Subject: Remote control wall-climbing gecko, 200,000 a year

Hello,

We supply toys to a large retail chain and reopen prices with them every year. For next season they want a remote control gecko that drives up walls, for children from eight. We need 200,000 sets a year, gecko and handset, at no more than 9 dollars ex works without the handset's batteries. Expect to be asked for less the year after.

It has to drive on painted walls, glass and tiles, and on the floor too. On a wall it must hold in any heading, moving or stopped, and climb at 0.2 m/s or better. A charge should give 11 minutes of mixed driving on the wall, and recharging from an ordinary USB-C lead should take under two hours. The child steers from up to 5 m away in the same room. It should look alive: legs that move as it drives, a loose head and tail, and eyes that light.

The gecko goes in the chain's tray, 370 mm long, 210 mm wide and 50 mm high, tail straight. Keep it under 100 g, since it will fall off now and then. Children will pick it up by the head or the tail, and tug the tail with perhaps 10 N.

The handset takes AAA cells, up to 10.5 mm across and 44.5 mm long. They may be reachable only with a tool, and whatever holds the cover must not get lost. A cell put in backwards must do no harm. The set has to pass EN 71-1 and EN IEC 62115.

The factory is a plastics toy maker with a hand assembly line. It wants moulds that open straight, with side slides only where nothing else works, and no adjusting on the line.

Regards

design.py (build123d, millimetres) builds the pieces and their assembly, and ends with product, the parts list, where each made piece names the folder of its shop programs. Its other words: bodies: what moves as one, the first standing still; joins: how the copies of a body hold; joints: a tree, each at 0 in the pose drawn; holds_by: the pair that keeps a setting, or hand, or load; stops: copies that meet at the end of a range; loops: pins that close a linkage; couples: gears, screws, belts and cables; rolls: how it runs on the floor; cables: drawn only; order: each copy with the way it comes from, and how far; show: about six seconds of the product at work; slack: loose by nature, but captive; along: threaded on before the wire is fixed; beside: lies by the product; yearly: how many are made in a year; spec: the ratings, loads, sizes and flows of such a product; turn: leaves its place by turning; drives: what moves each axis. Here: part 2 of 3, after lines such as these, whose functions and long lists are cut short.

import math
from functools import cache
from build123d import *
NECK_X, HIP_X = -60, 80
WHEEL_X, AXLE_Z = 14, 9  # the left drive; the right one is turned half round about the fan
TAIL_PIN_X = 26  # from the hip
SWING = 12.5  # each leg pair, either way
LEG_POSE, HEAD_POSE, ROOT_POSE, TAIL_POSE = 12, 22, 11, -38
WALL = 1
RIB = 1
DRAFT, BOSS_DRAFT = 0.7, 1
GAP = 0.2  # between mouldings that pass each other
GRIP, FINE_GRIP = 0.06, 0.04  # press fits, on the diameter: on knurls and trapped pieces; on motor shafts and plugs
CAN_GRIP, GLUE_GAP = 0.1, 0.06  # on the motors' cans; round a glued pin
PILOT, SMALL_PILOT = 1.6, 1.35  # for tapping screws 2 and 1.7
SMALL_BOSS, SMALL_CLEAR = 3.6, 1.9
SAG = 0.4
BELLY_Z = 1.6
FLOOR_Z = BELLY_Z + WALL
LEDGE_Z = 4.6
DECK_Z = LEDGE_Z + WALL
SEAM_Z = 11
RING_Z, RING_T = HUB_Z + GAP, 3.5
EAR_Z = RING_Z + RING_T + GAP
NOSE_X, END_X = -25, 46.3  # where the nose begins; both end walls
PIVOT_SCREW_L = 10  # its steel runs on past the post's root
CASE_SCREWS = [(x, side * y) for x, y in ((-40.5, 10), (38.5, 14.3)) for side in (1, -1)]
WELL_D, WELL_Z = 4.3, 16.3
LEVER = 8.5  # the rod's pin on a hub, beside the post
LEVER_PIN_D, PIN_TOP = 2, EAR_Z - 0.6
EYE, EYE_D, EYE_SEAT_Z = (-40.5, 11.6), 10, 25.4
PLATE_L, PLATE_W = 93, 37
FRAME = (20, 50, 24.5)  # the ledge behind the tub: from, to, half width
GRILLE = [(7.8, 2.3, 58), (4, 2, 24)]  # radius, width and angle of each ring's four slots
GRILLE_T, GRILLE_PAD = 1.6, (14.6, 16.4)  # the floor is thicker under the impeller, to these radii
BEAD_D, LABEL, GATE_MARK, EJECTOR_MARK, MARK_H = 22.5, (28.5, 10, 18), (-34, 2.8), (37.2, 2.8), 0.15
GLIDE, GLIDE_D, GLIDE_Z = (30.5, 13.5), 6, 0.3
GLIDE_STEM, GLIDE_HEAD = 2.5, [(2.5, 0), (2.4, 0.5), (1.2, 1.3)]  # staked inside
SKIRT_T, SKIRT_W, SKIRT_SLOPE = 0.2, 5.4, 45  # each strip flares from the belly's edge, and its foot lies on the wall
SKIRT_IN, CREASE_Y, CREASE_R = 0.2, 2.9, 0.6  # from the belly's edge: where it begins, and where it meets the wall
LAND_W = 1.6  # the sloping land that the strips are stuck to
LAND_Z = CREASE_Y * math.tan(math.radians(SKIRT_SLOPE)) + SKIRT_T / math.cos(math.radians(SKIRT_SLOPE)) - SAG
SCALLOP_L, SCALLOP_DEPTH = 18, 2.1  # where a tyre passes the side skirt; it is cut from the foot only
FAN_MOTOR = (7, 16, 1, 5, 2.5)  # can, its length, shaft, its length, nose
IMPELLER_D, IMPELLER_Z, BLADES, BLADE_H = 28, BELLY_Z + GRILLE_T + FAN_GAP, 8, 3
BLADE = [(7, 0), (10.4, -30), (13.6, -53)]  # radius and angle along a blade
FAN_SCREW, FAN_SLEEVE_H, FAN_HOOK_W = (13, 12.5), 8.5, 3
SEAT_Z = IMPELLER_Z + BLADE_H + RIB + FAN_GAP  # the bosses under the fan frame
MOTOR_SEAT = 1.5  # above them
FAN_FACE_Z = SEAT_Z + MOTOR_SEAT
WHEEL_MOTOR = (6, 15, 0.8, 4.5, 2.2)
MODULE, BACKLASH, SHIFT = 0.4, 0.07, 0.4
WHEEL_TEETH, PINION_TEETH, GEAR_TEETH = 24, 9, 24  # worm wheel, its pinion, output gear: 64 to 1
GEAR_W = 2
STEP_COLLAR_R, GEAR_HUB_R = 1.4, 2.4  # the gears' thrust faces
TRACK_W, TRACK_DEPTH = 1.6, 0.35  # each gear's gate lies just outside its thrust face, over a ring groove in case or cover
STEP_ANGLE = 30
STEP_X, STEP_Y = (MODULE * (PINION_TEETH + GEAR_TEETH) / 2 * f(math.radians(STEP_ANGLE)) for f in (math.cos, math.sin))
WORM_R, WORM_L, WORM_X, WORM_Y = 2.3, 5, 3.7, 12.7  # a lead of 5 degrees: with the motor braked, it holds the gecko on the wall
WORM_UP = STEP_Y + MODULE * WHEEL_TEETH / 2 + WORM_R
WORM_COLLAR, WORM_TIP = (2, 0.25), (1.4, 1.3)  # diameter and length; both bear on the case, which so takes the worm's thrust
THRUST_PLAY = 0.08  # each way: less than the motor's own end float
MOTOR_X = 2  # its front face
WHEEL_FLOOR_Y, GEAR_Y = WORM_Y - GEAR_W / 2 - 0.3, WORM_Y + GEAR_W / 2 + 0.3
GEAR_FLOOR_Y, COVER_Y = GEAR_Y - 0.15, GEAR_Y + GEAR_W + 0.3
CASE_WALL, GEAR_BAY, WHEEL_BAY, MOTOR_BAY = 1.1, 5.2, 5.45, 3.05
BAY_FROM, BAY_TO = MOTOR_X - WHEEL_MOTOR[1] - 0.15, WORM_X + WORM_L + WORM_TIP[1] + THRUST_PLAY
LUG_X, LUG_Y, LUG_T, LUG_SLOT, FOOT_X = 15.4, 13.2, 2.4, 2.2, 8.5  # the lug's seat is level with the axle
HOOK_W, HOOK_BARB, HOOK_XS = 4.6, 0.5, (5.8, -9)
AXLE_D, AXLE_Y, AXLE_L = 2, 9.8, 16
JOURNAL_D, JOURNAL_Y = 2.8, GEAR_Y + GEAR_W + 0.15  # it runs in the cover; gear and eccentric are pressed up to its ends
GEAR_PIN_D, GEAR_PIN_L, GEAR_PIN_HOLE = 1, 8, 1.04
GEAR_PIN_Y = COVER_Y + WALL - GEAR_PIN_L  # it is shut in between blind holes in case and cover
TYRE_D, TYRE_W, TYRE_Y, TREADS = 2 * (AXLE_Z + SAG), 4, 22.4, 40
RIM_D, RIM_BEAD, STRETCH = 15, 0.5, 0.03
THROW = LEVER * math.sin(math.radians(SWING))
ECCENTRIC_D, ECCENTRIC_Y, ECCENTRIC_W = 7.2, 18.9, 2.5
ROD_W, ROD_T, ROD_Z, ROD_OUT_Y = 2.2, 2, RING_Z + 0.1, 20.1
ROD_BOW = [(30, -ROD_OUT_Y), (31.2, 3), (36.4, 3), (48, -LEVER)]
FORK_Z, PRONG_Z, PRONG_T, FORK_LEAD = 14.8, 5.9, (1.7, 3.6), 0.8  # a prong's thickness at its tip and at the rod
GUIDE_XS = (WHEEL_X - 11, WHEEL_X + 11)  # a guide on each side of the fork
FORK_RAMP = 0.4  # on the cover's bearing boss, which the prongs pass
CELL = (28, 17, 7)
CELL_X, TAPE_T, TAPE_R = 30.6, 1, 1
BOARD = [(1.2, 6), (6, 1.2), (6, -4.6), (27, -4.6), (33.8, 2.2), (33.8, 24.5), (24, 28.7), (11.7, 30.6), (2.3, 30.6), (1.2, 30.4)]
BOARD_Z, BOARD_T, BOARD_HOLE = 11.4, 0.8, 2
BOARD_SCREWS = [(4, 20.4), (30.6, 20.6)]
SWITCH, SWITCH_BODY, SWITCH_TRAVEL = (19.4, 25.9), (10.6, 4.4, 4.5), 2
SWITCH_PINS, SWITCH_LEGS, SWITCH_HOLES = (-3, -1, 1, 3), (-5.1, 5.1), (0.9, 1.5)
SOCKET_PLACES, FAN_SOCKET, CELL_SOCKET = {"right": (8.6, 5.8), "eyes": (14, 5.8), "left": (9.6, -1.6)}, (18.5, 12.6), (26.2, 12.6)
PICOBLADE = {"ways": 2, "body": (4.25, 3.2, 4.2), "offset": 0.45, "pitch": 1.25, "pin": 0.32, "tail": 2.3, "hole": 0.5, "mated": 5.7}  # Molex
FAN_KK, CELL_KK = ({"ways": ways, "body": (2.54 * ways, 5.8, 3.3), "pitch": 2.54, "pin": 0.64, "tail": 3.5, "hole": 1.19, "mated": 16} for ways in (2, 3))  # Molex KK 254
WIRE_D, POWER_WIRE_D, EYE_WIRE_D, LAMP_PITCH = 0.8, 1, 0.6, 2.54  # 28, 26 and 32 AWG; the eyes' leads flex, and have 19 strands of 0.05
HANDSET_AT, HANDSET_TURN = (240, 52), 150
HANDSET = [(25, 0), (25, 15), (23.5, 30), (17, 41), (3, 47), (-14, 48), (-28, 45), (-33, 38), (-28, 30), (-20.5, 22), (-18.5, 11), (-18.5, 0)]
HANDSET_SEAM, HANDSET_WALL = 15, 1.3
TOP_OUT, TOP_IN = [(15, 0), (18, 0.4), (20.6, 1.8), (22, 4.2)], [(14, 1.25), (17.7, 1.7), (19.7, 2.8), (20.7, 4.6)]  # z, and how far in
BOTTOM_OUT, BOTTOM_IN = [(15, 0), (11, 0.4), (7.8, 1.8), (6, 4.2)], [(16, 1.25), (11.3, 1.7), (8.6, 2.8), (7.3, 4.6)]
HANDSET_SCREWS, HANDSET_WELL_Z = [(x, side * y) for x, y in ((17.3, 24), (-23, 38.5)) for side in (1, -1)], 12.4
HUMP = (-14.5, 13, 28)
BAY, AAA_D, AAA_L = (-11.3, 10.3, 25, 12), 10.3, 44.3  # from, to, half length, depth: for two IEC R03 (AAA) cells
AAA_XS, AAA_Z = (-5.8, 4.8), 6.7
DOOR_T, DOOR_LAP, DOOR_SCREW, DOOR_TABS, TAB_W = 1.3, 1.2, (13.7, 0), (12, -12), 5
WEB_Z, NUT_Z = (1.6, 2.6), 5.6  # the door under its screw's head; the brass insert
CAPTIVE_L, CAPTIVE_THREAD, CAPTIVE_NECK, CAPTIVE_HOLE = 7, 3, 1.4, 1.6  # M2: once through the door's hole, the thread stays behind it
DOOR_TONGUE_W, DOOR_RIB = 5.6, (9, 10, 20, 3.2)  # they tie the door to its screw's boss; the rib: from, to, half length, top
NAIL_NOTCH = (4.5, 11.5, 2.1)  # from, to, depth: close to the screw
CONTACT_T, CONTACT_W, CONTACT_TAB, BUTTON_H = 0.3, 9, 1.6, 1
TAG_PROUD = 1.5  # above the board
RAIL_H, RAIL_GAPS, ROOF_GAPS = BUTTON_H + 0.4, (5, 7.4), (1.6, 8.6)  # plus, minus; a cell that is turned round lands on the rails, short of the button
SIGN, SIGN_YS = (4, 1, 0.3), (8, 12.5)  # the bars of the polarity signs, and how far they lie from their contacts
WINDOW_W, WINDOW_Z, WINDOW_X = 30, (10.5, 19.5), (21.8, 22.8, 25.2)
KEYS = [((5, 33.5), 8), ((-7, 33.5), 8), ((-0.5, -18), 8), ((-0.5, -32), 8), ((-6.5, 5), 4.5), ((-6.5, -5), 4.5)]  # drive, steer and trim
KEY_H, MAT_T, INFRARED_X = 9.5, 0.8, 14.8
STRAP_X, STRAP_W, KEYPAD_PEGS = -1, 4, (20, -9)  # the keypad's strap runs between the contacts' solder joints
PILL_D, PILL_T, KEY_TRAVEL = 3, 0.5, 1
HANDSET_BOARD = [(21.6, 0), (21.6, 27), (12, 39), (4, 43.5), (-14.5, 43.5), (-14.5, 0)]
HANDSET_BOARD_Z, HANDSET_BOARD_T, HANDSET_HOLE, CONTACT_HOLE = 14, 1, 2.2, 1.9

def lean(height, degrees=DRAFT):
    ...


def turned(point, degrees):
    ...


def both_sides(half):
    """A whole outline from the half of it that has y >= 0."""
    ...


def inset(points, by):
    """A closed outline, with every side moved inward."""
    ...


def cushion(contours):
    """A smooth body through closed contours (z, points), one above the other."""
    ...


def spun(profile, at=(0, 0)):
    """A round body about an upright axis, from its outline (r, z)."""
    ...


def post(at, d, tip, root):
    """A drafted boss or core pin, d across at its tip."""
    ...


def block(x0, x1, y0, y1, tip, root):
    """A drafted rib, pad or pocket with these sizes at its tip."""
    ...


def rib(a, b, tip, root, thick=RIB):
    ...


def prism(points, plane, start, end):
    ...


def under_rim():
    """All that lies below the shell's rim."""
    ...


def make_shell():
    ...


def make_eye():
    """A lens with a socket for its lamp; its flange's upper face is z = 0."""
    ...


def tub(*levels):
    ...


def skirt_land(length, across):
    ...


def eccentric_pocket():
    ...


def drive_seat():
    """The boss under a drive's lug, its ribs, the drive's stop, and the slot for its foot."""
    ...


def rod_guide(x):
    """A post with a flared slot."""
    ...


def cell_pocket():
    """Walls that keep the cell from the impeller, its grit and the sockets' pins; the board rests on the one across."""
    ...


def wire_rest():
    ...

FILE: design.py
def make_chassis():
    with BuildPart() as walls:
        add(tub((BELLY_Z + 0.5, -lean(SEAM_Z - BELLY_Z - 0.5)), (RING_Z, lean(RING_Z - SEAM_Z))))
        add(tub((BELLY_Z, 1.25 + lean(SEAM_Z - BELLY_Z)), (EAR_Z, 1.25 - lean(EAR_Z - SEAM_Z))), mode=Mode.SUBTRACT)
        add(under_rim(), mode=Mode.INTERSECT)
        with BuildSketch(Plane.XY.offset(DECK_Z)):
            Rectangle(2 * PLATE_L, 2 * PLATE_L)
            Rectangle(PLATE_L - WALL, PLATE_W - WALL, mode=Mode.SUBTRACT)
        extrude(amount=-DECK_Z, mode=Mode.SUBTRACT)
    with BuildPart() as chassis:
        add(tub((LEDGE_Z, 0.7), (DECK_Z, -lean(SEAM_Z - DECK_Z))))
        with BuildSketch(Plane.XY.offset(LEDGE_Z)):
            with Locations(((FRAME[0] + FRAME[1]) / 2, 0)):
                RectangleRounded(FRAME[1] - FRAME[0], 2 * FRAME[2], 2)
        extrude(amount=WALL)
        with BuildSketch(Plane.XY.offset(BELLY_Z)):
            RectangleRounded(PLATE_L, PLATE_W, 0.8)
        extrude(amount=DECK_Z - BELLY_Z, taper=-DRAFT)
        add([Rot(0, 0, turn) * skirt_land(*sizes) for turn, sizes in zip((0, 90, 180, 270), 2 * [(PLATE_L, PLATE_W), (PLATE_W, PLATE_L)])])
        add(block(WALL - PLATE_L / 2, PLATE_L / 2 - WALL, WALL - PLATE_W / 2, PLATE_W / 2 - WALL, FLOOR_Z, DECK_Z + 1), mode=Mode.SUBTRACT)
        add(walls.part)
        add(block(END_X - GAP - WALL, END_X - GAP, -19, 19, RING_Z, SEAM_Z - 1))
        with BuildSketch(Plane.XY.offset(BELLY_Z)):
            Circle(BEAD_D / 2 + 0.5)
            Circle(BEAD_D / 2 - 0.5, mode=Mode.SUBTRACT)
            with Locations((LABEL[0], 0)):
                RectangleRounded(*LABEL[1:], 0.5)
            with Locations((EJECTOR_MARK[0], 0)):
                Circle(EJECTOR_MARK[1] / 2)
        extrude(amount=-MARK_H)
        add(post((GATE_MARK[0], 0), GATE_MARK[1], LAND_Z - lean(LAND_W, SKIRT_SLOPE), BELLY_Z))
        add(spun([(GRILLE_PAD[1], FLOOR_Z - 0.5), (GRILLE_PAD[1], FLOOR_Z), (GRILLE_PAD[0], BELLY_Z + GRILLE_T)]))
        add(cell_pocket())
        add(wire_rest())
        add([post(at, WELL_D + 2.1, RING_Z, FLOOR_Z - 0.5) for at in CASE_SCREWS])
        add([post(at, SMALL_BOSS, BOARD_Z, DECK_Z - 0.5) for at in BOARD_SCREWS])
        for turn in (0, 180):  # seats of the fan, the drives and the rods
            add(post(turned(FAN_SCREW, turn), SMALL_BOSS, SEAT_Z, FLOOR_Z - 0.5))
            add([Rot(0, 0, turn) * feature for feature in (*drive_seat(), *map(rod_guide, GUIDE_XS))])
        with BuildPart(mode=Mode.SUBTRACT):
            for at in CASE_SCREWS:
                add(spun([(WELL_D / 2 + lean(WELL_Z - BELLY_Z, BOSS_DRAFT), BELLY_Z - 1), (WELL_D / 2, WELL_Z), (1.1, WELL_Z), (1.1, WELL_Z + WALL),
                          (2.1, WELL_Z + WALL), (2.25, RING_Z + 0.1)], at))
            add([spun([(SMALL_PILOT / 2, DECK_Z), (SMALL_PILOT / 2, BOARD_Z)], at) for at in BOARD_SCREWS])
            for turn in (0, 180):
                add(spun([(GLIDE_STEM / 2 + 0.05, 0), (GLIDE_STEM / 2 + 0.05, FLOOR_Z + 0.1)], turned(GLIDE, turn)))
                add(spun([(SMALL_PILOT / 2, FLOOR_Z), (SMALL_PILOT / 2, SEAT_Z)], turned(FAN_SCREW, turn)))
                add(spun([(PILOT / 2, FLOOR_Z), (PILOT / 2, AXLE_Z)], turned((WHEEL_X + LUG_X, -LUG_Y), turn)))
                add(Rot(0, 0, turn) * eccentric_pocket())
        with BuildSketch(Plane.XY.offset(BELLY_Z - 1)):
            for r, width, angle in GRILLE:
                with PolarLocations(0, 4, 45):
                    SlotArc(Edge.make_circle(r, start_angle=-angle / 2, end_angle=angle / 2), width)
        extrude(amount=GRILLE_T + 1.5, mode=Mode.SUBTRACT)
        with BuildSketch(Plane.XY.offset(DECK_Z + 0.1)):
            with PolarLocations(0, 2):
                with Locations((WHEEL_X, -TYRE_Y - TYRE_W / 2 + 0.3)):
                    RectangleRounded(TYRE_D + 0.4, TYRE_W + 1.8, 1)
            with Locations(SWITCH):
                RectangleRounded(3 + 2 * SWITCH_TRAVEL, 2.5, 0.5)
        extrude(amount=BELLY_Z - DECK_Z, mode=Mode.SUBTRACT)
    return chassis.part


def glide(*above):
    """z = 0 lies on the belly; above: the outline from the chassis' floor up."""
    high = BELLY_Z - GLIDE_Z
    with BuildPart() as stud:
        with BuildSketch(Plane.XZ):
            with BuildLine():
                Polyline((0, -high), (0, WALL + above[-1][1]), *((r, WALL + z) for r, z in reversed(above)), (GLIDE_STEM / 2, WALL), (GLIDE_STEM / 2, 0),
                         (GLIDE_D / 2, 0), (GLIDE_D / 2 - 0.05, -0.6))
                TangentArc((0, -high), (GLIDE_D / 2 - 0.05, -0.6), tangent=(1, 0))
            make_face()
        revolve(axis=Axis.Z)
    return stud.part


def make_glide():
    return glide(*GLIDE_HEAD)


def scallop_radius():
    return (SCALLOP_L**2 / 4 + SCALLOP_DEPTH**2) / (2 * SCALLOP_DEPTH)


def skirt_strip(length):
    """Its foot lies on z = 0, with the free edge on +y; y = 0 is where it meets the wall."""
    flare = (CREASE_Y - SKIRT_IN) / math.cos(math.radians(SKIRT_SLOPE))
    top, lift = Vector(turned((-flare, 0), -SKIRT_SLOPE)), Vector(turned((0, SKIRT_T), -SKIRT_SLOPE))
    with BuildPart() as strip:
        with BuildSketch(Plane.YZ):
            with BuildLine():
                FilletPolyline(top, (0, 0), (SKIRT_W - CREASE_Y, 0), radius=CREASE_R + SKIRT_T)
                FilletPolyline(top + lift, (lean(SKIRT_T, SKIRT_SLOPE / 2), SKIRT_T), (SKIRT_W - CREASE_Y, SKIRT_T), radius=CREASE_R)
                Line(top, top + lift)
                Line((SKIRT_W - CREASE_Y, 0), (SKIRT_W - CREASE_Y, SKIRT_T))
            make_face()
        extrude(amount=length / 2, both=True)
    return strip.part


def make_side_skirt():
    with BuildPart() as strip:
        add(skirt_strip(PLATE_L))
        with Locations((-WHEEL_X, SKIRT_W - CREASE_Y - SCALLOP_DEPTH + scallop_radius())):
            Cylinder(scallop_radius(), 1, mode=Mode.SUBTRACT)
    return strip.part


def make_end_skirt():
    return skirt_strip(PLATE_W)


def motor_can(d, length, shaft, _, nose):
    with BuildPart() as can:
        with Locations((0, 0, -length / 2)):
            Cylinder(d / 2, length)
        fillet(can.edges().group_by(Axis.Z)[-1], 0.4)
        with Locations((0, 0, 0.2)):
            Cylinder(nose / 2, 0.6)
        with Locations((0, 0, -length)):
            Cylinder(d / 2 - 0.5, 0.8, mode=Mode.SUBTRACT)  # the brush cap lies inside the rim
        with Locations((0, 0, 0.5)):
            Hole(shaft / 2 + 0.03, length - 1.5)
    return can.part


def motor_shaft(_, length, shaft, proud, __):
    with BuildPart() as rotor:
        with Locations((0, 0, proud)):
            Cylinder(shaft / 2, proud + length - 3, align=(Align.CENTER, Align.CENTER, Align.MAX))
        chamfer(rotor.edges().group_by(Axis.Z)[-1], 0.1)
    return rotor.part


def make_fan_motor():
    return motor_can(*FAN_MOTOR)


def make_fan_shaft():
    return motor_shaft(*FAN_MOTOR)


def make_wheel_motor():
    return motor_can(*WHEEL_MOTOR)


def make_motor_shaft():
    return motor_shaft(*WHEEL_MOTOR)


def make_impeller():
    """z = 0 is the blades' lower edge; they curve back from the way it turns. The shaft is pressed to the floor of its bore, which sets the gaps."""
    bore, floor, top = (FAN_MOTOR[2] - FINE_GRIP) / 2, FAN_FACE_Z - FAN_MOTOR[3] - IMPELLER_Z, FAN_FACE_Z - IMPELLER_Z - 0.9
    with BuildPart() as impeller:
        with BuildSketch(Plane.XY.offset(BLADE_H)):
            Circle(IMPELLER_D / 2)
        extrude(amount=RIB)
        with BuildSketch():
            with PolarLocations(0, BLADES):
                SlotArc(Edge.make_three_point_arc(*(turned((r - RIB / 2 * (k == 2), 0), angle) for k, (r, angle) in enumerate(BLADE))), RIB)
        extrude(amount=BLADE_H)
        add(spun([(0.9, floor - 0.8), (1.45, floor), (2.2, BLADE_H)]))
        add(spun([(1.6, BLADE_H), (1.55, top)]))
        add(spun([(bore, floor), (bore, top - 0.3), (bore + 0.35, top + 0.05)]), mode=Mode.SUBTRACT)
    return impeller.part


FAN_HEADING = math.degrees(math.atan2(FAN_SCREW[1], FAN_SCREW[0]))


def fan_hook_window():
    """The opening under the fan frame's two barbs."""
    return Rot(0, 0, FAN_HEADING) * block(-1.15, 1.15, -FAN_MOTOR[0] / 2 - 0.28, FAN_MOTOR[0] / 2 + 0.28, MOTOR_SEAT + FAN_MOTOR[1] + 0.15, -1)


def make_fan_frame():
    """z = 0 lies on the chassis' bosses. Its disc keeps the leads off the impeller, and two hooks keep the motor on its seat."""
    lugs = [turned(FAN_SCREW, turn) for turn in (0, 180)]
    bore, can, catch = (FAN_MOTOR[0] - CAN_GRIP) / 2, FAN_MOTOR[0] / 2 + 0.05, MOTOR_SEAT + FAN_MOTOR[1] + 0.15
    with BuildPart() as frame:
        with BuildSketch():
            Circle(IMPELLER_D / 2)
            SlotCenterToCenter(math.dist(*lugs), SMALL_BOSS + 2.1, rotation=FAN_HEADING)
        extrude(amount=WALL)
        add(post((0, 0), FAN_MOTOR[0] + 2, WALL + FAN_SLEEVE_H, WALL))
        add([rib(turned((bore + 0.5, 0), FAN_HEADING + turn), turned((IMPELLER_D / 2 + 1, 0), FAN_HEADING + turn), WALL + 1.4, WALL) for turn in (0, 180)])
        add([spun([(SMALL_BOSS / 2 + 1.04, -0.5), (SMALL_BOSS / 2 + 1.04, 0.5)], at) for at in lugs])
        add([spun([(SMALL_BOSS / 2 + 0.12, -0.6), (SMALL_BOSS / 2 + 0.1, 0), (SMALL_CLEAR / 2, 0), (SMALL_CLEAR / 2, 2)], at) for at in lugs], mode=Mode.SUBTRACT)
        add(spun([(2.1, -1), (2.1, MOTOR_SEAT), (bore, MOTOR_SEAT), (bore, WALL + FAN_SLEEVE_H - 0.4), (bore + 0.3, WALL + FAN_SLEEVE_H + 0.01)]), mode=Mode.SUBTRACT)
        for turn in (FAN_HEADING, FAN_HEADING + 180):
            add(Rot(0, 0, turn) * block(-FAN_HOOK_W / 2, FAN_HOOK_W / 2, can + 0.2, can + 1.1, catch + 1.6, WALL))
            add(Rot(0, 0, turn) * prism([(can + 0.5, catch), (can - HOOK_BARB - 0.05, catch), (can - HOOK_BARB - 0.05, catch + 0.4), (can + 0.2, catch + 1.6), (can + 0.5, catch + 1.6)],
                                        Plane.YZ, -1, 1))
        add(fan_hook_window(), mode=Mode.SUBTRACT)
    return frame.part


def gear_outline(teeth, shift=0):
    """Involute teeth at 20 degrees, the first on +x."""
    pressure, pitch = math.radians(20), MODULE * teeth / 2
    base, root, tip = pitch * math.cos(pressure), pitch + MODULE * (shift - 1.25), pitch + MODULE * (1 + shift - 0.25 * (shift > 0))
    thick = MODULE * (math.pi / 2 + 2 * shift * math.tan(pressure)) - BACKLASH

    def flank(r, side, k):
        roll = math.acos(min(base / r, 1))
        half = thick / (2 * pitch) + math.tan(pressure) - pressure - math.tan(roll) + roll
        return turned((r, 0), k * 360 / teeth + side * math.degrees(half))

    radii = (root, (max(root, base) + tip) / 2, tip)
    with BuildSketch() as outline:
        with BuildLine():
            for k in range(teeth):
                ThreePointArc(*(flank(r, -1, k) for r in radii))
                Line(flank(tip, -1, k), flank(tip, 1, k))
                ThreePointArc(*(flank(r, 1, k) for r in radii))
                Line(flank(root, 1, k), flank(root, -1, k + 1))
        make_face()
    return outline.sketch


def make_step_gear():
    """z = 0 is the worm wheel's inner face."""
    with BuildPart() as gear:
        extrude(gear_outline(WHEEL_TEETH), GEAR_W, dir=(0, 0, 1))
        extrude(gear_outline(PINION_TEETH, SHIFT), 2 * GEAR_W + 0.45, dir=(0, 0, 1))
        add(spun([(STEP_COLLAR_R, -0.15), (STEP_COLLAR_R, 0.5)]))
        add(spun([(GEAR_PIN_D / 2 + 0.05, -1), (GEAR_PIN_D / 2 + 0.05, 6)]), mode=Mode.SUBTRACT)
    return gear.part


def make_output_gear():
    with BuildPart() as gear:
        extrude(gear_outline(GEAR_TEETH, -SHIFT), GEAR_W, dir=(0, 0, 1))
        add(spun([(GEAR_HUB_R, 0.5), (GEAR_HUB_R, JOURNAL_Y - GEAR_Y)]))
        add(Pos(0, 0, JOURNAL_Y - GEAR_Y) * Rot(180, 0, 0) * axle_bore(0, JOURNAL_Y - GEAR_Y), mode=Mode.SUBTRACT)  # it goes on from the axle's short end
    return gear.part


def axle_bore(start, end):
    r = (AXLE_D - GRIP) / 2
    return spun([(r + 0.25, start - 0.05), (r, start + 0.3), (r, end + 0.1)])


def make_worm():
    """One start, right hand; the groove crosses +x at every whole lead from z = 0. The shaft is pressed to the floor of its bore."""
    bore, collar, spigot, end = (WHEEL_MOTOR[2] - FINE_GRIP) / 2, WORM_COLLAR[1], WORM_TIP[0] / 2, WORM_L + WORM_TIP[1]
    lead, tip, root = math.pi * MODULE, WORM_R + MODULE * 0.9, WORM_R - MODULE * 1.25

    def half(r):
        return lead / 4 + BACKLASH + (r - WORM_R) * math.tan(math.radians(20))

    with BuildPart() as groove:
        with BuildSketch(Plane.XZ):
            Polygon((root, -half(root)), (tip + 0.1, -half(tip + 0.1)), (tip + 0.1, half(tip + 0.1)), (root, half(root)), align=None)
        sweep(path=Edge.make_helix(lead, lead, WORM_R), is_frenet=True)
    with BuildPart() as worm:
        Cylinder(tip, WORM_L, align=(Align.CENTER, Align.CENTER, Align.MIN), rotation=(0, 0, 90))
        for k in range(-1, 6):
            add(Pos(0, 0, k * lead) * groove.part, mode=Mode.SUBTRACT)
        add(spun([(WORM_COLLAR[0] / 2, -collar), (WORM_COLLAR[0] / 2, 0.5)]))
        add(spun([(spigot, WORM_L - 0.5), (spigot, end - 0.3), (0.3, end)]))
        add(spun([(bore + 0.2, -collar - 0.05), (bore, 0.2 - collar), (bore, MOTOR_X + WHEEL_MOTOR[3] - WORM_X)]), mode=Mode.SUBTRACT)
    return worm.part


def bays(wall, top):
    """The rooms for the output gear, the worm wheel and the motor, or with wall the case round them."""
    gear_floor, wheel_floor, motor_floor = GEAR_FLOOR_Y - wall, WHEEL_FLOOR_Y - wall, WORM_Y - MOTOR_BAY - wall
    with BuildPart() as rooms:
        add(post((0, 0), 2 * (GEAR_BAY + wall), gear_floor, top))
        add(post((STEP_X, STEP_Y), 2 * (WHEEL_BAY + wall), wheel_floor, top))
        add(post((0, 0), 2 * (AXLE_D / 2 + 0.5 + wall), wheel_floor, top))
        add(block(BAY_FROM - wall, BAY_TO + wall, WORM_UP - MOTOR_BAY - wall, WORM_UP + MOTOR_BAY + wall, motor_floor, top))
    return rooms.part


def along_motor(d, start, end):
    return Solid.make_cylinder(d / 2, end - start, Plane((start, WORM_UP, WORM_Y), x_dir=(0, 0, 1), z_dir=(1, 0, 0)))


def across_bay(start, end, tip, root, clear=-0.3):
    """A rib across the motor's bay."""
    return block(start, end, WORM_UP - MOTOR_BAY + clear, WORM_UP + MOTOR_BAY - clear, tip, root)


def u_slot(d, start, end):
    """A seat along the motor's axis, open toward the cover."""
    with BuildPart() as slot:
        add(along_motor(d, start, end))
        add(prism([(WORM_UP + side * (d / 2 + flare), WORM_Y + up) for side in (1, -1) for flare, up in ((0, 0), (0.3, 2))[::side]], Plane.YZ, start, end))
    return slot.part


def worm_bearings():
    """The wall on which the worm's collar bears, and the saddle for its tip."""
    floor, collar, tip = WORM_Y - MOTOR_BAY - 0.3, WORM_X - WORM_COLLAR[1] - THRUST_PLAY, WORM_X + WORM_L + 0.3
    with BuildPart() as walls:
        add([across_bay(MOTOR_X + 0.65, collar, WORM_Y + 1, floor), across_bay(tip, BAY_TO + 0.3, WORM_Y + WORM_TIP[0] / 2 - 0.1, floor)])
        add([u_slot(WHEEL_MOTOR[2] + GAP, MOTOR_X, WORM_X), u_slot(WORM_TIP[0] + 0.15, tip - 0.2, BAY_TO + 0.5)], mode=Mode.SUBTRACT)
        add(post((STEP_X, STEP_Y), 2 * WHEEL_BAY, floor - 0.1, COVER_Y), mode=Mode.SUBTRACT)
    return walls.part


def lead_notch():
    return block(BAY_FROM - 2, BAY_FROM + 0.5, WORM_UP - 1.7, WORM_UP + 1.7, WORM_Y - 0.9, COVER_Y + 0.5)


def lug_slot():
    return block(LUG_X - LUG_SLOT / 2, LUG_X + LUG_SLOT / 2, -1, LUG_T + 1, LUG_Y - LUG_SLOT / 2, COVER_Y + 1)


def gate_track(at, r, floor, mouth):
    """A ring groove round a thrust face of radius r, in which the stub of a gear's gate runs free."""
    with BuildPart() as track:
        add(post(at, 2 * (r + TRACK_W), floor, mouth))
        add(post(at, 2 * r, mouth, floor), mode=Mode.SUBTRACT)
    return track.part


def make_gear_case():
    with BuildPart() as lug:
        add(block(STEP_X + 3, LUG_X + 3.6, -0.5, LUG_T - lean(LUG_Y - 10.3), 10.3, COVER_Y))
        split(bisect_by=Plane.XZ, keep=Keep.BOTTOM)  # its seat has no draft
    with BuildPart() as case:
        add(bays(CASE_WALL, COVER_Y))
        add(block(FOOT_X - 0.5, FOOT_X + 0.5, FLOOR_Z - AXLE_Z + 0.3, 0, 10.8, COVER_Y))
        add(lug.part)
        add([post((0, 0), AXLE_D + 2.1, AXLE_Y, 11), post((STEP_X, STEP_Y), GEAR_PIN_D + 2, GEAR_PIN_Y - WALL, 11)])
        add(bays(0, COVER_Y + 0.1), mode=Mode.SUBTRACT)
        add(gate_track((STEP_X, STEP_Y), STEP_COLLAR_R, WHEEL_FLOOR_Y - TRACK_DEPTH, WHEEL_FLOOR_Y + 0.1), mode=Mode.SUBTRACT)
        with BuildPart():  # saddles that grip the motor, and the stop in front of it
            add([across_bay(x, x + 1.6, WORM_Y, WORM_Y - MOTOR_BAY - 0.3) for x in (BAY_FROM + 1.5, MOTOR_X - 4)])
            add(along_motor(WHEEL_MOTOR[0] - CAN_GRIP, BAY_FROM, MOTOR_X), mode=Mode.SUBTRACT)
            add(block(MOTOR_X + 0.1, MOTOR_X + 0.1 + CASE_WALL, WORM_UP + 1.4, WORM_UP + MOTOR_BAY + 0.3, WORM_Y + 0.9, WORM_Y - MOTOR_BAY - 0.3))
        add(worm_bearings())
        with BuildPart(mode=Mode.SUBTRACT):
            add([lead_notch(), lug_slot()])
            add(spun([(AXLE_D / 2 + 0.05, 8), (AXLE_D / 2 + 0.05, 12)]))
            add(spun([(GEAR_PIN_HOLE / 2, GEAR_PIN_Y), (GEAR_PIN_HOLE / 2, 12)], (STEP_X, STEP_Y)))
    return case.part


def hook_places():
    """Each hook's foot on the case's outside, with +y pointing away from the case, and the level that its barb catches."""
    top = WORM_UP + MOTOR_BAY + CASE_WALL + lean(COVER_Y - WORM_Y + MOTOR_BAY + CASE_WALL)
    under = WORM_UP - MOTOR_BAY - CASE_WALL - lean(COVER_Y - WORM_Y + MOTOR_BAY + CASE_WALL)
    catch = WORM_Y - MOTOR_BAY - CASE_WALL - 0.05
    return [(Location((HOOK_XS[0], top + 0.05, 0), 0), catch), (Location((HOOK_XS[1], under - 0.05, 0), 180), catch)]


def hook_window(catch):
    return block(-1.15, 1.15, -HOOK_BARB - 0.7, 0, catch, COVER_Y + WALL + 0.5)


def make_gear_cover():
    with BuildPart() as cover:
        with BuildSketch(Plane.XY.offset(COVER_Y)):
            Circle(GEAR_BAY + CASE_WALL)
            with Locations((STEP_X, STEP_Y)):
                Circle(WHEEL_BAY + CASE_WALL)
            with Locations(((BAY_FROM + BAY_TO) / 2, WORM_UP)):
                Rectangle(BAY_TO - BAY_FROM + 2 * CASE_WALL, 2 * (MOTOR_BAY + CASE_WALL) + 0.4)
        extrude(amount=WALL)
        add(post((0, 0), JOURNAL_D + 2, ECCENTRIC_Y - 0.4, COVER_Y + WALL / 2))
        chamfer(cover.edges().group_by(Axis.Z)[-1], FORK_RAMP)
        add(gate_track((0, 0), GEAR_HUB_R, COVER_Y + TRACK_DEPTH, COVER_Y - 0.1), mode=Mode.SUBTRACT)
        add(spun([(JOURNAL_D / 2 + 0.3, COVER_Y - 0.05), (JOURNAL_D / 2 + 0.05, COVER_Y + 0.25), (JOURNAL_D / 2 + 0.05, ECCENTRIC_Y)]), mode=Mode.SUBTRACT)
        add(across_bay(WORM_X + WORM_L + 0.35, BAY_TO - 0.15, WORM_Y + WORM_TIP[0] / 2 + 0.1, COVER_Y + 0.5, 0.15))  # it shuts the saddle of the worm's tip
        add(post((STEP_X, STEP_Y), GEAR_PIN_D + 2, COVER_Y + 2 * WALL, COVER_Y + WALL / 2))
        add(spun([(GEAR_PIN_HOLE / 2, COVER_Y - 1), (GEAR_PIN_HOLE / 2, GEAR_PIN_Y + GEAR_PIN_L + 0.1)], (STEP_X, STEP_Y)), mode=Mode.SUBTRACT)
        with BuildPart():
            add([across_bay(x, x + 1.6, WORM_Y + 1.4, COVER_Y + 0.5, 0.15) for x in (BAY_FROM + 1.5, MOTOR_X - 4)])
            add(along_motor(WHEEL_MOTOR[0] - CAN_GRIP, BAY_FROM, MOTOR_X), mode=Mode.SUBTRACT)
        for place, catch in hook_places():
            add(place * block(-HOOK_W / 2, HOOK_W / 2, 0.05, 0.05 + WALL, catch - 1.6, COVER_Y + WALL))
            add(place * prism([(0.3, catch), (-HOOK_BARB - 0.15, catch), (-HOOK_BARB - 0.15, catch - 0.4), (0.05, catch - 1.6), (0.3, catch - 1.6)], Plane.YZ, -1, 1))
            add(place * hook_window(catch), mode=Mode.SUBTRACT)
    return cover.part


def make_axle():
    with BuildPart() as axle:
        Cylinder(AXLE_D / 2, AXLE_L, align=(Align.CENTER, Align.CENTER, Align.MIN))
        chamfer(axle.edges().filter_by(GeomType.CIRCLE), 0.2)
        with Locations((0, 0, JOURNAL_Y - AXLE_Y)):
            Cylinder(JOURNAL_D / 2, ECCENTRIC_Y - JOURNAL_Y, align=(Align.CENTER, Align.CENTER, Align.MIN))
    return axle.part


def make_gear_pin():
    with BuildPart() as pin:
        Cylinder(GEAR_PIN_D / 2, GEAR_PIN_L, align=(Align.CENTER, Align.CENTER, Align.MIN))
        chamfer(pin.edges().filter_by(GeomType.CIRCLE), 0.1)
    return pin.part


def make_eccentric():
    """Its centre lies on +x."""
    with BuildPart() as eccentric:
        add(spun([(ECCENTRIC_D / 2, 0), (ECCENTRIC_D / 2, ECCENTRIC_W)], (THROW, 0)))
        add(axle_bore(0, ECCENTRIC_W), mode=Mode.SUBTRACT)
    return eccentric.part


def rim_seat(r):
    """The outline (r, z) on which the tyre sits; the bead keeps it from walking off."""
    middle = TYRE_W / 2
    return [(r, 0), (r, middle - 0.9), (r + RIM_BEAD, middle - 0.3), (r + RIM_BEAD, middle + 0.3), (r, middle + 0.9), (r, TYRE_W)]


def make_wheel_hub():
    """z = 0 is the tyre's inner face."""
    r, inner, middle = RIM_D / 2, ECCENTRIC_Y + ECCENTRIC_W - TYRE_Y, TYRE_W / 2
    with BuildPart() as hub:
        with BuildSketch(Plane.XZ):
            Polygon((0, inner), (2.05, inner), (2.15, middle - 0.4), (r - 0.85, middle - 0.4), (r - 0.8, 0), *rim_seat(r), (r - 0.8, TYRE_W),
                    (r - 0.85, middle + 0.4), (2.15, middle + 0.4), (2.05, TYRE_W), (0, TYRE_W), align=None)
        revolve(axis=Axis.Z)
        add(axle_bore(inner, TYRE_W), mode=Mode.SUBTRACT)
    return hub.part


def make_tyre():
    with BuildPart() as tyre:
        with BuildSketch():
            Circle(TYRE_D / 2)
            with PolarLocations(TYRE_D / 2, TREADS, 180 / TREADS):
                Circle(0.3, mode=Mode.SUBTRACT)
        extrude(amount=TYRE_W)
        add(spun(rim_seat((1 - STRETCH) * RIM_D / 2)), mode=Mode.SUBTRACT)
    return tyre.part


def rod(reach):
    """In mid stroke, from the axle to a hub reach away: a fork for the eccentric, a bow, and a closed eye for the pin.
    If a leg is forced, the bow springs until the leg meets the chassis: 5 N and 40 MPa at most, where the prongs bear 25 N."""
    half, bore, wander = ECCENTRIC_D / 2 + 0.1, LEVER_PIN_D + 0.25, LEVER * (1 - math.cos(math.radians(SWING)))
    prong = [(half - 0.8, FORK_Z), (half, FORK_Z - 0.8), (half + 0.07, PRONG_Z + 1), (half + FORK_LEAD, PRONG_Z), (half + PRONG_T[0], PRONG_Z), (half + PRONG_T[1], ROD_Z)]
    with BuildPart() as fork:
        add(prism([*prong, *((-x, z) for x, z in reversed(prong))], Plane.XZ, ROD_OUT_Y - ROD_W, ROD_OUT_Y + ROD_W))
        add(block(-10, 10, -ROD_OUT_Y - ROD_W / 2 + 0.17, -ROD_OUT_Y + ROD_W / 2 - 0.17, PRONG_Z - 0.1, ROD_Z + 0.1), mode=Mode.INTERSECT)
    with BuildPart() as link:
        with BuildSketch(Plane.XY.offset(ROD_Z)):
            with BuildLine():
                FilletPolyline((GUIDE_XS[0] - WHEEL_X - THROW - 1.4, -ROD_OUT_Y), *((x - WHEEL_X, y) for x, y in ROD_BOW), (reach, -LEVER), radius=2)
            trace(line_width=ROD_W)
            with Locations((reach, wander / 2 - LEVER)):
                SlotCenterToCenter(wander, bore + 2, rotation=90)
                SlotCenterToCenter(wander, bore, rotation=90, mode=Mode.SUBTRACT)
        extrude(amount=ROD_T, dir=(0, 0, 1))
        add(fork.part)
    return link.part


def make_front_rod():
    return rod(-NECK_X - WHEEL_X)


def make_rear_rod():
    return rod(HIP_X - WHEEL_X)


def make_cell():
    with BuildPart() as cell:
        Box(*CELL, align=(Align.CENTER, Align.CENTER, Align.MIN))
        fillet(cell.edges().filter_by(Axis.X), 1.6)
    return cell.part


def make_cell_tape():
    with BuildPart() as tape:
        with BuildSketch():
            RectangleRounded(CELL[0] - 6, CELL[1] - 5, TAPE_R)
        extrude(amount=TAPE_T)
    return tape.part


def make_main_board():
    with BuildPart() as board:
        with BuildSketch():
            Polygon(*BOARD, align=None)
            with Locations(*BOARD_SCREWS):
                Circle(BOARD_HOLE / 2, mode=Mode.SUBTRACT)
            with Locations(*[(SWITCH[0] + x, SWITCH[1]) for x in SWITCH_PINS]):
                Circle(SWITCH_HOLES[0] / 2, mode=Mode.SUBTRACT)
            with Locations(*[(SWITCH[0] + x, SWITCH[1]) for x in SWITCH_LEGS]):
                Circle(SWITCH_HOLES[1] / 2, mode=Mode.SUBTRACT)
            for places, kind in ((SOCKET_PLACES.values(), PICOBLADE), ([FAN_SOCKET], FAN_KK), ([CELL_SOCKET], CELL_KK)):
                with Locations(*places), GridLocations(kind["pitch"], 0, kind["ways"], 1):
                    Circle(kind["hole"] / 2, mode=Mode.SUBTRACT)
        extrude(amount=BOARD_T)
    return board.part


def header(kind):
    """z = 0 stands on the board; the slot in its wall keys the plug."""
    length, width, high = kind["body"]
    with BuildPart() as socket:
        with Locations((0, kind["offset"], high / 2)):
            Box(length, width, high)
        with Locations((0, kind["offset"], high)):
            Box(length - 1, width - 1, 6, mode=Mode.SUBTRACT)
        with Locations((0, kind["offset"] + width / 2, high)):
            Box(1.2, 2, 6, mode=Mode.SUBTRACT)
        with Locations((0, 0, -kind["tail"])), GridLocations(kind["pitch"], 0, 2, 1):
            Box(kind["pin"], kind["pin"], kind["tail"] + high - 1.5, align=(Align.CENTER, Align.CENTER, Align.MIN))
    return socket.part


def housing(kind):
    """A plug, as it stands on its socket's origin."""
    length, width, high = kind["body"]
    with BuildPart() as plug:
        with Locations((0, kind["offset"], high - 1.5)):
            Box(length - 1 + FINE_GRIP, width - 1 + FINE_GRIP, 3)
        with Locations((0, kind["offset"] + width / 2 - 0.5, high - 1.5)):
            Box(1, 1, 3)
        with Locations((0, kind["offset"], (high + kind["mated"]) / 2)):
            Box(length, width - 0.4, kind["mated"] - high)
        with Locations((0, 0, kind["mated"])), GridLocations(kind["pitch"], 0, 2, 1):
            Hole(WIRE_D / 2 + 0.03)
    return plug.part


def kk_header(kind):
    """z = 0 stands on the board; its back wall keys and holds the plug."""
    length, width, high = kind["body"]
    with BuildPart() as socket:
        Box(length, width, high, align=(Align.CENTER, Align.CENTER, Align.MIN))
        with Locations((0, 0.45 - width / 2, high)):
            Box(length - kind["pitch"], 0.9, 8.4, align=(Align.CENTER, Align.CENTER, Align.MIN))
        with Locations((0, 0, -kind["tail"])), GridLocations(kind["pitch"], 0, kind["ways"], 1):
            Box(kind["pin"], kind["pin"], kind["tail"] + high + 7.5, align=(Align.CENTER, Align.CENTER, Align.MIN))
    return socket.part


def kk_housing(kind):
    """A plug, as it stands on its socket's origin; its contacts grip the pins."""
    length, width, high = kind["body"]
    with BuildPart() as plug:
        with Locations((0, 0.45, high)):
            Box(length, width - 1, kind["mated"] - high, align=(Align.CENTER, Align.CENTER, Align.MIN))
        with Locations((0, 0, high)), GridLocations(kind["pitch"], 0, kind["ways"], 1):
            Box(kind["pin"] - FINE_GRIP, kind["pin"] - FINE_GRIP, 16, mode=Mode.SUBTRACT)
        with Locations((0, 0, kind["mated"])), GridLocations(kind["pitch"], 0, kind["ways"], 1):
            Box(1.9, 2.4, 9, mode=Mode.SUBTRACT)
    return plug.part


def make_socket():
    return header(PICOBLADE)


def make_plug():
    return housing(PICOBLADE)


def make_fan_socket():
    return kk_header(FAN_KK)


def make_fan_plug():
    return kk_housing(FAN_KK)


def make_cell_socket():
    return kk_header(CELL_KK)


def make_cell_plug():
    return kk_housing(CELL_KK)


def make_switch():
    length, width, high = SWITCH_BODY
    with BuildPart() as body:
        with Locations((0, 0, high / 2)):
            Box(length - 0.4, width - 0.4, high)
        with Locations((0, 0, high / 2 + 0.4)):
            Box(length, width, high - 0.8)
        with Locations((0, 0, high)):
            Box(2.2 + 2 * SWITCH_TRAVEL, 1.7, 2, mode=Mode.SUBTRACT)
        with Locations(*[(x, 0, -1.2) for x in SWITCH_PINS]):
            Box(0.6, 0.4, 4)
        with Locations(*[(x, 0, -1) for x in SWITCH_LEGS]):
            Box(0.3, 1.1, 4)
    return body.part


def make_switch_lever():
    with BuildPart() as lever:
        with Locations((-SWITCH_TRAVEL, 0, SWITCH_BODY[2] - 0.95)):
            Box(2, 1.5, 4.95, align=(Align.CENTER, Align.CENTER, Align.MIN))
    return lever.part


def lamp_body():
    with BuildPart() as lamp:
        with BuildSketch(Plane.XZ):
            with BuildLine():
                Polyline((0, 5.16), (0, 0), (1.9, 0), (1.9, 1), (1.5, 1), (1.5, 3.66))
                RadiusArc((1.5, 3.66), (0, 5.16), -1.5)
            make_face()
        revolve(axis=Axis.Z)
    return lamp.part


def make_eye_lamp():
    with BuildPart() as lamp:
        add(lamp_body())
        with Locations((0, 0, -2)), GridLocations(LAMP_PITCH, 0, 2, 1):
            Box(0.5, 0.5, 4)
    return lamp.part


def make_infrared_lamp():
    """It lies on the board at z = 0 and looks along +x; its leads are bent down at x = 0."""
    with BuildPart() as lamp:
        add(Pos(1.3, 0, 2) * Rot(0, 90, 0) * lamp_body())
        with GridLocations(0, LAMP_PITCH, 1, 2):
            Box(0.6, 0.6, 4.4)
        with Locations((0.7, 0, 2)), GridLocations(0, LAMP_PITCH, 1, 2):
            Box(1.4, 0.5, 0.4)
    return lamp.part

def tapping_screw(d, length, collar=0):
    head, high = 1.9 * d, 0.83 * d
    with BuildPart() as screw:
        add(spun([(0.1 * d, -length), (d / 2, 0.8 * d - length), (d / 2, 0), (head / 2, 0), (head / 2, 0.55 * high), (0.65 * d, high)]))
        if collar:
            Cylinder(collar / 2, 0.5, align=(Align.CENTER, Align.CENTER, Align.MIN))
        with Locations((0, 0, high)):
            Box(d, 0.22 * d, high, mode=Mode.SUBTRACT)
            Box(0.22 * d, d, high, mode=Mode.SUBTRACT)
    return screw.part


def make_case_screw():
    return tapping_screw(2, 8)


def make_small_screw():
    return tapping_screw(1.7, 5)


def make_pivot_screw():
    return tapping_screw(2, PIVOT_SCREW_L, 5.6)


def make_door_screw():
    neck = CAPTIVE_THREAD - CAPTIVE_L
    with BuildPart() as screw:
        add(spun([(0.75, -CAPTIVE_L), (1, 0.25 - CAPTIVE_L), (1, neck), (CAPTIVE_NECK / 2, neck), (CAPTIVE_NECK / 2, 0), (1.75, 0), (1.75, 0.8), (1.2, 1.3)]))
        with Locations((0, 0, 1.3)):
            Box(2, 0.45, 1.4, mode=Mode.SUBTRACT)
            Box(0.45, 2, 1.4, mode=Mode.SUBTRACT)
    return screw.part


def make_door_insert():
    with BuildPart() as insert:
        with BuildSketch():
            Circle(1.5)
            Circle(1, mode=Mode.SUBTRACT)
        extrude(amount=-CAPTIVE_THREAD)
    return insert.part


def handset_skin(levels):
    return cushion([(z, inset(both_sides(HANDSET), by)) for z, by in levels])


def window_notch(z):
    return block(WINDOW_X[0], 27, -WINDOW_W / 2, WINDOW_W / 2, z, 2 * HANDSET_SEAM - z)


def make_handset_top():
    with BuildPart() as top:
        add(handset_skin(TOP_OUT))
        add(handset_skin(TOP_IN), mode=Mode.SUBTRACT)
        add([post(at, 4.2, HANDSET_SEAM, 21.3) for at in HANDSET_SCREWS])
        add([post((STRAP_X, y), 2, HANDSET_SEAM + MAT_T - 0.1, 21.3) for y in KEYPAD_PEGS])  # pegs that hold the keypad down
        add([post(at, PILOT - 2 * lean(6, BOSS_DRAFT) + 0.05, HANDSET_SEAM + 6, HANDSET_SEAM - 1) for at in HANDSET_SCREWS], mode=Mode.SUBTRACT)
        add([spun([(d / 2 + 0.3, 19), (d / 2 + 0.3, 23)], at) for at, d in KEYS], mode=Mode.SUBTRACT)
        add(window_notch(WINDOW_Z[1]), mode=Mode.SUBTRACT)
    return top.part


def contact_places():
    """The plus and the minus contact of each cell, each with +y pointing at its cell."""
    ends = [(AAA_XS[0], -1), (AAA_XS[1], 1)]
    return [[Location((x, way * side * BAY[2], AAA_Z), 90 + 90 * way * side) for x, side in ends] for way in (1, -1)]


def contact_slots():
    """The contacts slide down behind their rails, on to a ledge; button and spring pass through the bay's roof."""
    ledge, roof, over = -CONTACT_W / 2, BAY[3] - AAA_Z, HANDSET_BOARD_Z - AAA_Z
    slots = []
    for places, gap, reach in zip(contact_places(), RAIL_GAPS, ROOF_GAPS):
        with BuildPart() as slot:
            add(block(ledge - 0.1, 0.1 - ledge, 0, CONTACT_T + GAP, ledge, over))
            add(block(-gap / 2, gap / 2, 0.1, RAIL_H + 0.1, ledge, over))
            add(block(-gap / 2 - 0.2, gap / 2 + 0.2, 0.1, reach, roof - 0.3, over))
        slots += [place * slot.part for place in places]
    return slots


def contact_rails():
    """A block at each contact, with a way for the cell's end."""
    foot, roof = DOOR_T - AAA_Z, BAY[3] - AAA_Z + 0.5
    rails = []
    for places, gap in zip(contact_places(), RAIL_GAPS):
        with BuildPart() as rail:
            add(block(-AAA_D / 2 - 0.5, AAA_D / 2 + 0.5, -0.5, RAIL_H - lean(-foot), foot, roof))
            add(block(-gap / 2, gap / 2, BUTTON_H - 0.1, RAIL_H + 1, 0.1 - CONTACT_W / 2, foot - 1), mode=Mode.SUBTRACT)
        rails += [place * rail.part for place in places]
    return rails


def polarity_signs():
    length, width, deep = SIGN
    signs = []
    for places, y, turns in zip(contact_places(), SIGN_YS, ((0, 90), (0,))):
        signs += [place * Location((0, y, BAY[3] - AAA_Z), turn) * block(-length / 2, length / 2, -width / 2, width / 2, deep, -0.5) for place in places for turn in turns]
    return signs


def tab_slots():
    return [block(BAY[0] - 1.6, BAY[0] + 0.2, y - TAB_W / 2 - 0.3, y + TAB_W / 2 + 0.3, DOOR_T - 0.1, HANDSET_SEAM) for y in DOOR_TABS]


def make_handset_bottom():
    x0, x1, half, deep = BAY
    with BuildPart() as hump:
        for z, by in ((0, 1), (1.2, 0.1), (7.6, -0.2)):
            with BuildSketch(Plane.XY.offset(z)):
                with Locations(((HUMP[0] + HUMP[1]) / 2, 0)):
                    RectangleRounded(HUMP[1] - HUMP[0] - 2 * by, 2 * (HUMP[2] - by), 3 - by)
        loft(ruled=True)
        add(post(DOOR_SCREW, 8.6, 0, 7))
    with BuildPart() as bottom:
        add(handset_skin(BOTTOM_OUT))
        add(hump.part)
        add(handset_skin(BOTTOM_IN), mode=Mode.SUBTRACT)
        add(block(x0 - HANDSET_WALL, x1 + HANDSET_WALL, -half - HANDSET_WALL, half + HANDSET_WALL, deep + 1.2, 6.8))
        add([post(at, WELL_D + 2.4, HANDSET_BOARD_Z if at[0] > 0 else HANDSET_SEAM + 1, 6.8) for at in HANDSET_SCREWS])
        add([post((-1, side * 35), 2.4, HANDSET_BOARD_Z, 6.8) for side in (1, -1)])  # props under the keys
        add([rib((x0, y), (x1, y), HANDSET_BOARD_Z, deep + 0.5) for y in (14, 0, -14)])
        add(post(DOOR_SCREW, 6, NUT_Z + CAPTIVE_THREAD, 6.8))
        with BuildPart(mode=Mode.SUBTRACT):
            add(block(x0, x1, -half, half, deep, -1))
            add(block(x0, x1 + DOOR_LAP, -half - DOOR_LAP, half + DOOR_LAP, DOOR_T, -1))
            add(spun([(3.15, -1), (3.1, WEB_Z[1]), (1.3, WEB_Z[1]), (1.3, NUT_Z), (1.5, NUT_Z), (1.5, NUT_Z + CAPTIVE_THREAD + 0.1)], DOOR_SCREW))
            add(block(x1 - 0.5, HUMP[1] + 1, *NAIL_NOTCH, -1))
            add([spun([(WELL_D / 2 + 0.1, 4), (WELL_D / 2, HANDSET_WELL_Z), (1.1, HANDSET_WELL_Z), (1.1, 16)], at) for at in HANDSET_SCREWS])
            add([spun([(2.2, HANDSET_SEAM), (2.35, HANDSET_SEAM + 1.1)], at) for at in HANDSET_SCREWS[2:]])  # these locate the top
            add([*tab_slots(), block(x1 - 0.5, DOOR_SCREW[0], -DOOR_TONGUE_W / 2 - GAP, DOOR_TONGUE_W / 2 + GAP, WEB_Z[1], -1)])
            add(polarity_signs())
            add(window_notch(WINDOW_Z[0]))
        add(contact_rails())
        add(contact_slots(), mode=Mode.SUBTRACT)
    return bottom.part


def make_battery_door():
    x0, x1, half, _ = BAY
    rib_from, rib_to, rib_half, rib_top = DOOR_RIB
    with BuildPart() as door:
        add(prism([(x0 + 0.8, 0), (x1 + DOOR_LAP - GAP, 0), (x1 + DOOR_LAP - GAP, DOOR_T), (x0 + GAP, DOOR_T)], Plane.XZ, GAP - half - DOOR_LAP, half + DOOR_LAP - GAP))
        add(spun([(2.9, 0), (2.85, WEB_Z[1])], DOOR_SCREW))
        add(block((rib_from + rib_to) / 2, DOOR_SCREW[0], -DOOR_TONGUE_W / 2, DOOR_TONGUE_W / 2, WEB_Z[1], 0))
        add(block(rib_from, rib_to, -rib_half, rib_half, rib_top, DOOR_T / 2))
        for y in DOOR_TABS:
            add(prism([(x0 + 1.8, DOOR_T), (x0 + 1.6, DOOR_T + 1), (x0 - 1.2, DOOR_T + 1), (x0 - 1.2, DOOR_T)], Plane.XZ, y - TAB_W / 2, y + TAB_W / 2))
        add(spun([(2, -1), (1.95, WEB_Z[0]), (CAPTIVE_HOLE / 2, WEB_Z[0]), (CAPTIVE_HOLE / 2, WEB_Z[1] + 0.1)], DOOR_SCREW), mode=Mode.SUBTRACT)
    return door.part


def make_window():
    """It looks along +z; z = 0 is the back of its flange."""
    back, step, front = (x - WINDOW_X[0] for x in WINDOW_X)
    high = WINDOW_Z[1] - WINDOW_Z[0] - 0.2
    with BuildPart() as window:
        with BuildSketch():
            Rectangle(WINDOW_W + 3, high - 3)
        extrude(amount=step)
        add(block(0.15 - WINDOW_W / 2, WINDOW_W / 2 - 0.15, 0.05 - high / 2, high / 2 - 0.05, front, back))
        add(block(1.3 - WINDOW_W / 2, WINDOW_W / 2 - 1.3, 1.2 - high / 2, high / 2 - 1.2, front - 1.2, back - 0.5), mode=Mode.SUBTRACT)
        with BuildSketch(Plane.XY.offset(front)):
            Ellipse(5.5, 3.6)
            Ellipse(4.5, 2.6, mode=Mode.SUBTRACT)
        extrude(amount=0.3)
    return window.part


def make_keypad():
    ends = [y for (_, y), _ in KEYS]
    with BuildPart() as keypad:
        with BuildSketch():
            for at, d in KEYS:
                with Locations(at):
                    Circle(d / 2 + 2.6)
            with Locations((STRAP_X, (min(ends) + max(ends)) / 2)):
                Rectangle(STRAP_W, max(ends) - min(ends))
        extrude(amount=MAT_T)
        add([spun([(d / 2 + 1.8, MAT_T), (d / 2, 2.3), (d / 2 - 0.05, KEY_H - 0.6), (d / 2 - 0.7, KEY_H)], at) for at, d in KEYS])
        add([spun([(d / 2 + 1.7, 0), (d / 2 - 0.2, 1.6), (2, 1.6), (1.9, KEY_TRAVEL + 0.2)], at) for at, d in KEYS], mode=Mode.SUBTRACT)  # the webs that spring back
        with Locations(*[(*at, KEY_TRAVEL) for at, _ in KEYS]):
            add(make_carbon_pill(), mode=Mode.SUBTRACT)
    return keypad.part


def make_carbon_pill():
    with BuildPart() as pill:
        Cylinder(PILL_D / 2, PILL_T, align=(Align.CENTER, Align.CENTER, Align.MIN))
    return pill.part


def make_handset_board():
    with BuildPart() as board:
        with BuildSketch():
            Polygon(*both_sides(HANDSET_BOARD), align=None)
            with Locations(*HANDSET_SCREWS[:2]):
                Circle(HANDSET_HOLE / 2, mode=Mode.SUBTRACT)
            with Locations(*contact_holes()):
                Circle(CONTACT_HOLE / 2, mode=Mode.SUBTRACT)
            with Locations((INFRARED_X, 0)), GridLocations(0, LAMP_PITCH, 1, 2):
                Circle(0.45, mode=Mode.SUBTRACT)
        extrude(amount=HANDSET_BOARD_T, dir=(0, 0, 1))
    return board.part


def contact_holes():
    return [tuple((place * Pos(0, CONTACT_T / 2)).position)[:2] for places in contact_places() for place in places]


def contact_plate():
    with BuildPart() as plate:
        with BuildSketch(Plane.XZ):
            RectangleRounded(CONTACT_W, CONTACT_W, 1)
            Rectangle(CONTACT_TAB, HANDSET_SEAM + TAG_PROUD - AAA_Z, align=(Align.CENTER, Align.MIN))  # the solder tag
        extrude(amount=-CONTACT_T)
    return plate.part


def make_plus_contact():
    with BuildPart() as contact:
        add(contact_plate())
        add(Rot(-90, 0, 0) * spun([(2.2, CONTACT_T), (1.5, BUTTON_H)]))
    return contact.part


def make_minus_contact():
    wire, turns = 0.5, 4
    length = 2 * BAY[2] - AAA_L - BUTTON_H - CONTACT_T - wire + 0.3
    with BuildPart() as contact:
        with BuildLine() as coil:
            Helix(length / turns, length, 3.2, center=(0, CONTACT_T + 0.1, 0), direction=(0, 1, 0), cone_angle=-18)
        with BuildSketch(Plane(coil.line @ 0, z_dir=coil.line % 0)):
            Circle(wire / 2)
        sweep(is_frenet=True)
        add(contact_plate())
    return contact.part


def make_aaa_cell():
    with BuildPart() as cell:
        add(spun([(AAA_D / 2 - 0.4, 0), (AAA_D / 2, 0.5), (AAA_D / 2, AAA_L - 1.7), (AAA_D / 2 - 0.4, AAA_L - 1.2), (1.85, AAA_L - 1.2), (1.85, AAA_L)]))
    return cell.part


BODY = Location((0, 0, SAG), -90)
HALF_TURNS = [BODY * Rot(0, 0, turn) for turn in (0, 180)]
DRIVES = [turn * Pos(WHEEL_X, 0, AXLE_Z) * Rot(90, 0, 0) for turn in HALF_TURNS]  # left, right
ROD_SHIFT = LEVER * math.sin(math.radians(LEG_POSE))
CRANK = math.degrees(math.acos(ROD_SHIFT / THROW))
MOTOR_AT = Plane((MOTOR_X, WORM_UP, WORM_Y), x_dir=(0, -1, 0), z_dir=(1, 0, 0)).location
WORM_AT = MOTOR_AT * Location((0, 0, WORM_X - MOTOR_X), -360 * (STEP_X - WORM_X) / (math.pi * MODULE))
FAN_AT = BODY * Pos(0, 0, FAN_FACE_Z) * Rot(180, 0, 0)
FRONT_AT, REAR_AT = (BODY * Location((x, 0, 0), LEG_POSE) for x in (NECK_X, HIP_X))
HEAD_AT, ROOT_AT = BODY * Location((NECK_X, 0, 0), HEAD_POSE), BODY * Location((HIP_X, 0, 0), ROOT_POSE)
TAIL_AT = ROOT_AT * Location((TAIL_PIN_X, 0, 0), TAIL_POSE - ROOT_POSE)
EYES_AT = [HEAD_AT * Pos(EYE[0], side * EYE[1], EYE_SEAT_Z) for side in (-1, 1)]
SWITCH_AT = BODY * Pos(*SWITCH, BOARD_Z) * Rot(180, 0, 0)
SOCKETS_AT = {name: BODY * Pos(*at, BOARD_Z + BOARD_T) for name, at in SOCKET_PLACES.items()}
FAN_SOCKET_AT, CELL_SOCKET_AT = (BODY * Location((*at, BOARD_Z + BOARD_T), turn) for at, turn in ((FAN_SOCKET, 180), (CELL_SOCKET, 0)))
HANDSET_PLACE = BODY * Pos(0, 0, -SAG) * Location((*HANDSET_AT, 0), HANDSET_TURN)
ON_LAND = Pos(0, CREASE_Y, -SAG)
FROM_BELOW = Rot(180, 0, 0)

if __name__ == "__main__":
    stud, side_skirt, end_skirt, eye, eye_lamp = make_glide(), make_side_skirt(), make_end_skirt(), make_eye(), make_eye_lamp()
    gear_case, gear_cover, wheel_motor, motor_spindle = make_gear_case(), make_gear_cover(), make_wheel_motor(), make_motor_shaft()
    worm, step_gear, gear_pin, output_gear, axle = make_worm(), make_step_gear(), make_gear_pin(), make_output_gear(), make_axle()
    eccentric, wheel_hub, tyre = make_eccentric(), make_wheel_hub(), make_tyre()
    case_screw, small_screw, pivot_screw = make_case_screw(), make_small_screw(), make_pivot_screw()
    plus_contact, minus_contact, aaa_cell = make_plus_contact(), make_minus_contact(), make_aaa_cell()
    socket, plug, carbon_pill = make_socket(), make_plug(), make_carbon_pill()
    assembly = Compound(children=[
        BODY * make_chassis(),  # Chassis-1
        BODY * make_shell(),  # Shell-1
        *[BODY * Pos(*at, WELL_Z) * FROM_BELOW * case_screw for at in CASE_SCREWS],  # Case screw
        *[turn * Pos(*GLIDE, BELLY_Z) * stud for turn in HALF_TURNS],  # Glide
        *[turn * Pos(0, PLATE_W / 2, 0) * ON_LAND * side_skirt for turn in HALF_TURNS],  # Side skirt
        *[turn * Location((PLATE_L / 2, 0, 0), -90) * ON_LAND * end_skirt for turn in HALF_TURNS],  # End skirt
        BODY * Pos(0, 0, SEAT_Z) * make_fan_frame(),  # Fan frame-1
        FAN_AT * make_fan_motor(),  # Fan motor-1
        FAN_AT * make_fan_shaft(),  # Fan shaft-1
        BODY * Pos(0, 0, IMPELLER_Z) * make_impeller(),  # Impeller-1
        *[turn * Pos(*FAN_SCREW, SEAT_Z + WALL) * small_screw for turn in HALF_TURNS],  # Small screw
        *[drive * gear_case for drive in DRIVES],  # Gear case
        *[drive * gear_cover for drive in DRIVES],  # Gear cover
        *[drive * MOTOR_AT * wheel_motor for drive in DRIVES],  # Wheel motor
        *[drive * MOTOR_AT * motor_spindle for drive in DRIVES],  # Motor shaft
        *[drive * WORM_AT * worm for drive in DRIVES],  # Worm
        *[drive * Pos(STEP_X, STEP_Y, GEAR_PIN_Y) * gear_pin for drive in DRIVES],  # Gear pin
        *[drive * Location((STEP_X, STEP_Y, WORM_Y - GEAR_W / 2), STEP_ANGLE) * step_gear for drive in DRIVES],  # Step gear
        *[drive * Location((0, 0, GEAR_Y), STEP_ANGLE) * output_gear for drive in DRIVES],  # Output gear
        *[drive * Pos(0, 0, AXLE_Y) * axle for drive in DRIVES],  # Axle
        *[drive * Location((0, 0, ECCENTRIC_Y), CRANK) * eccentric for drive in DRIVES],  # Eccentric
        *[drive * Pos(0, 0, TYRE_Y) * wheel_hub for drive in DRIVES],  # Wheel hub
        *[drive * Pos(0, 0, TYRE_Y) * tyre for drive in DRIVES],  # Tyre
        *[turn * Pos(WHEEL_X + LUG_X, -LUG_Y, AXLE_Z + LUG_T) * case_screw for turn in HALF_TURNS],  # Case screw
        HALF_TURNS[0] * Pos(WHEEL_X + ROD_SHIFT, 0, 0) * make_rear_rod(),  # Rear rod-1
        HALF_TURNS[1] * Pos(WHEEL_X + ROD_SHIFT, 0, 0) * make_front_rod(),  # Front rod-1
        BODY * Pos(CELL_X, 0, FLOOR_Z) * make_cell_tape(),  # Cell tape-1
        BODY * Pos(CELL_X, 0, FLOOR_Z + TAPE_T) * make_cell(),  # Lithium cell-1
        BODY * Pos(0, 0, BOARD_Z) * make_main_board(),  # Main board-1
        SWITCH_AT * make_switch(),  # Mode switch-1
        SWITCH_AT * make_switch_lever(),  # Switch lever-1
        *[at * socket for at in SOCKETS_AT.values()],  # Socket
        *[at * plug for at in SOCKETS_AT.values()],  # Plug
        FAN_SOCKET_AT * make_fan_socket(),  # Fan socket-1
        FAN_SOCKET_AT * make_fan_plug(),  # Fan plug-1
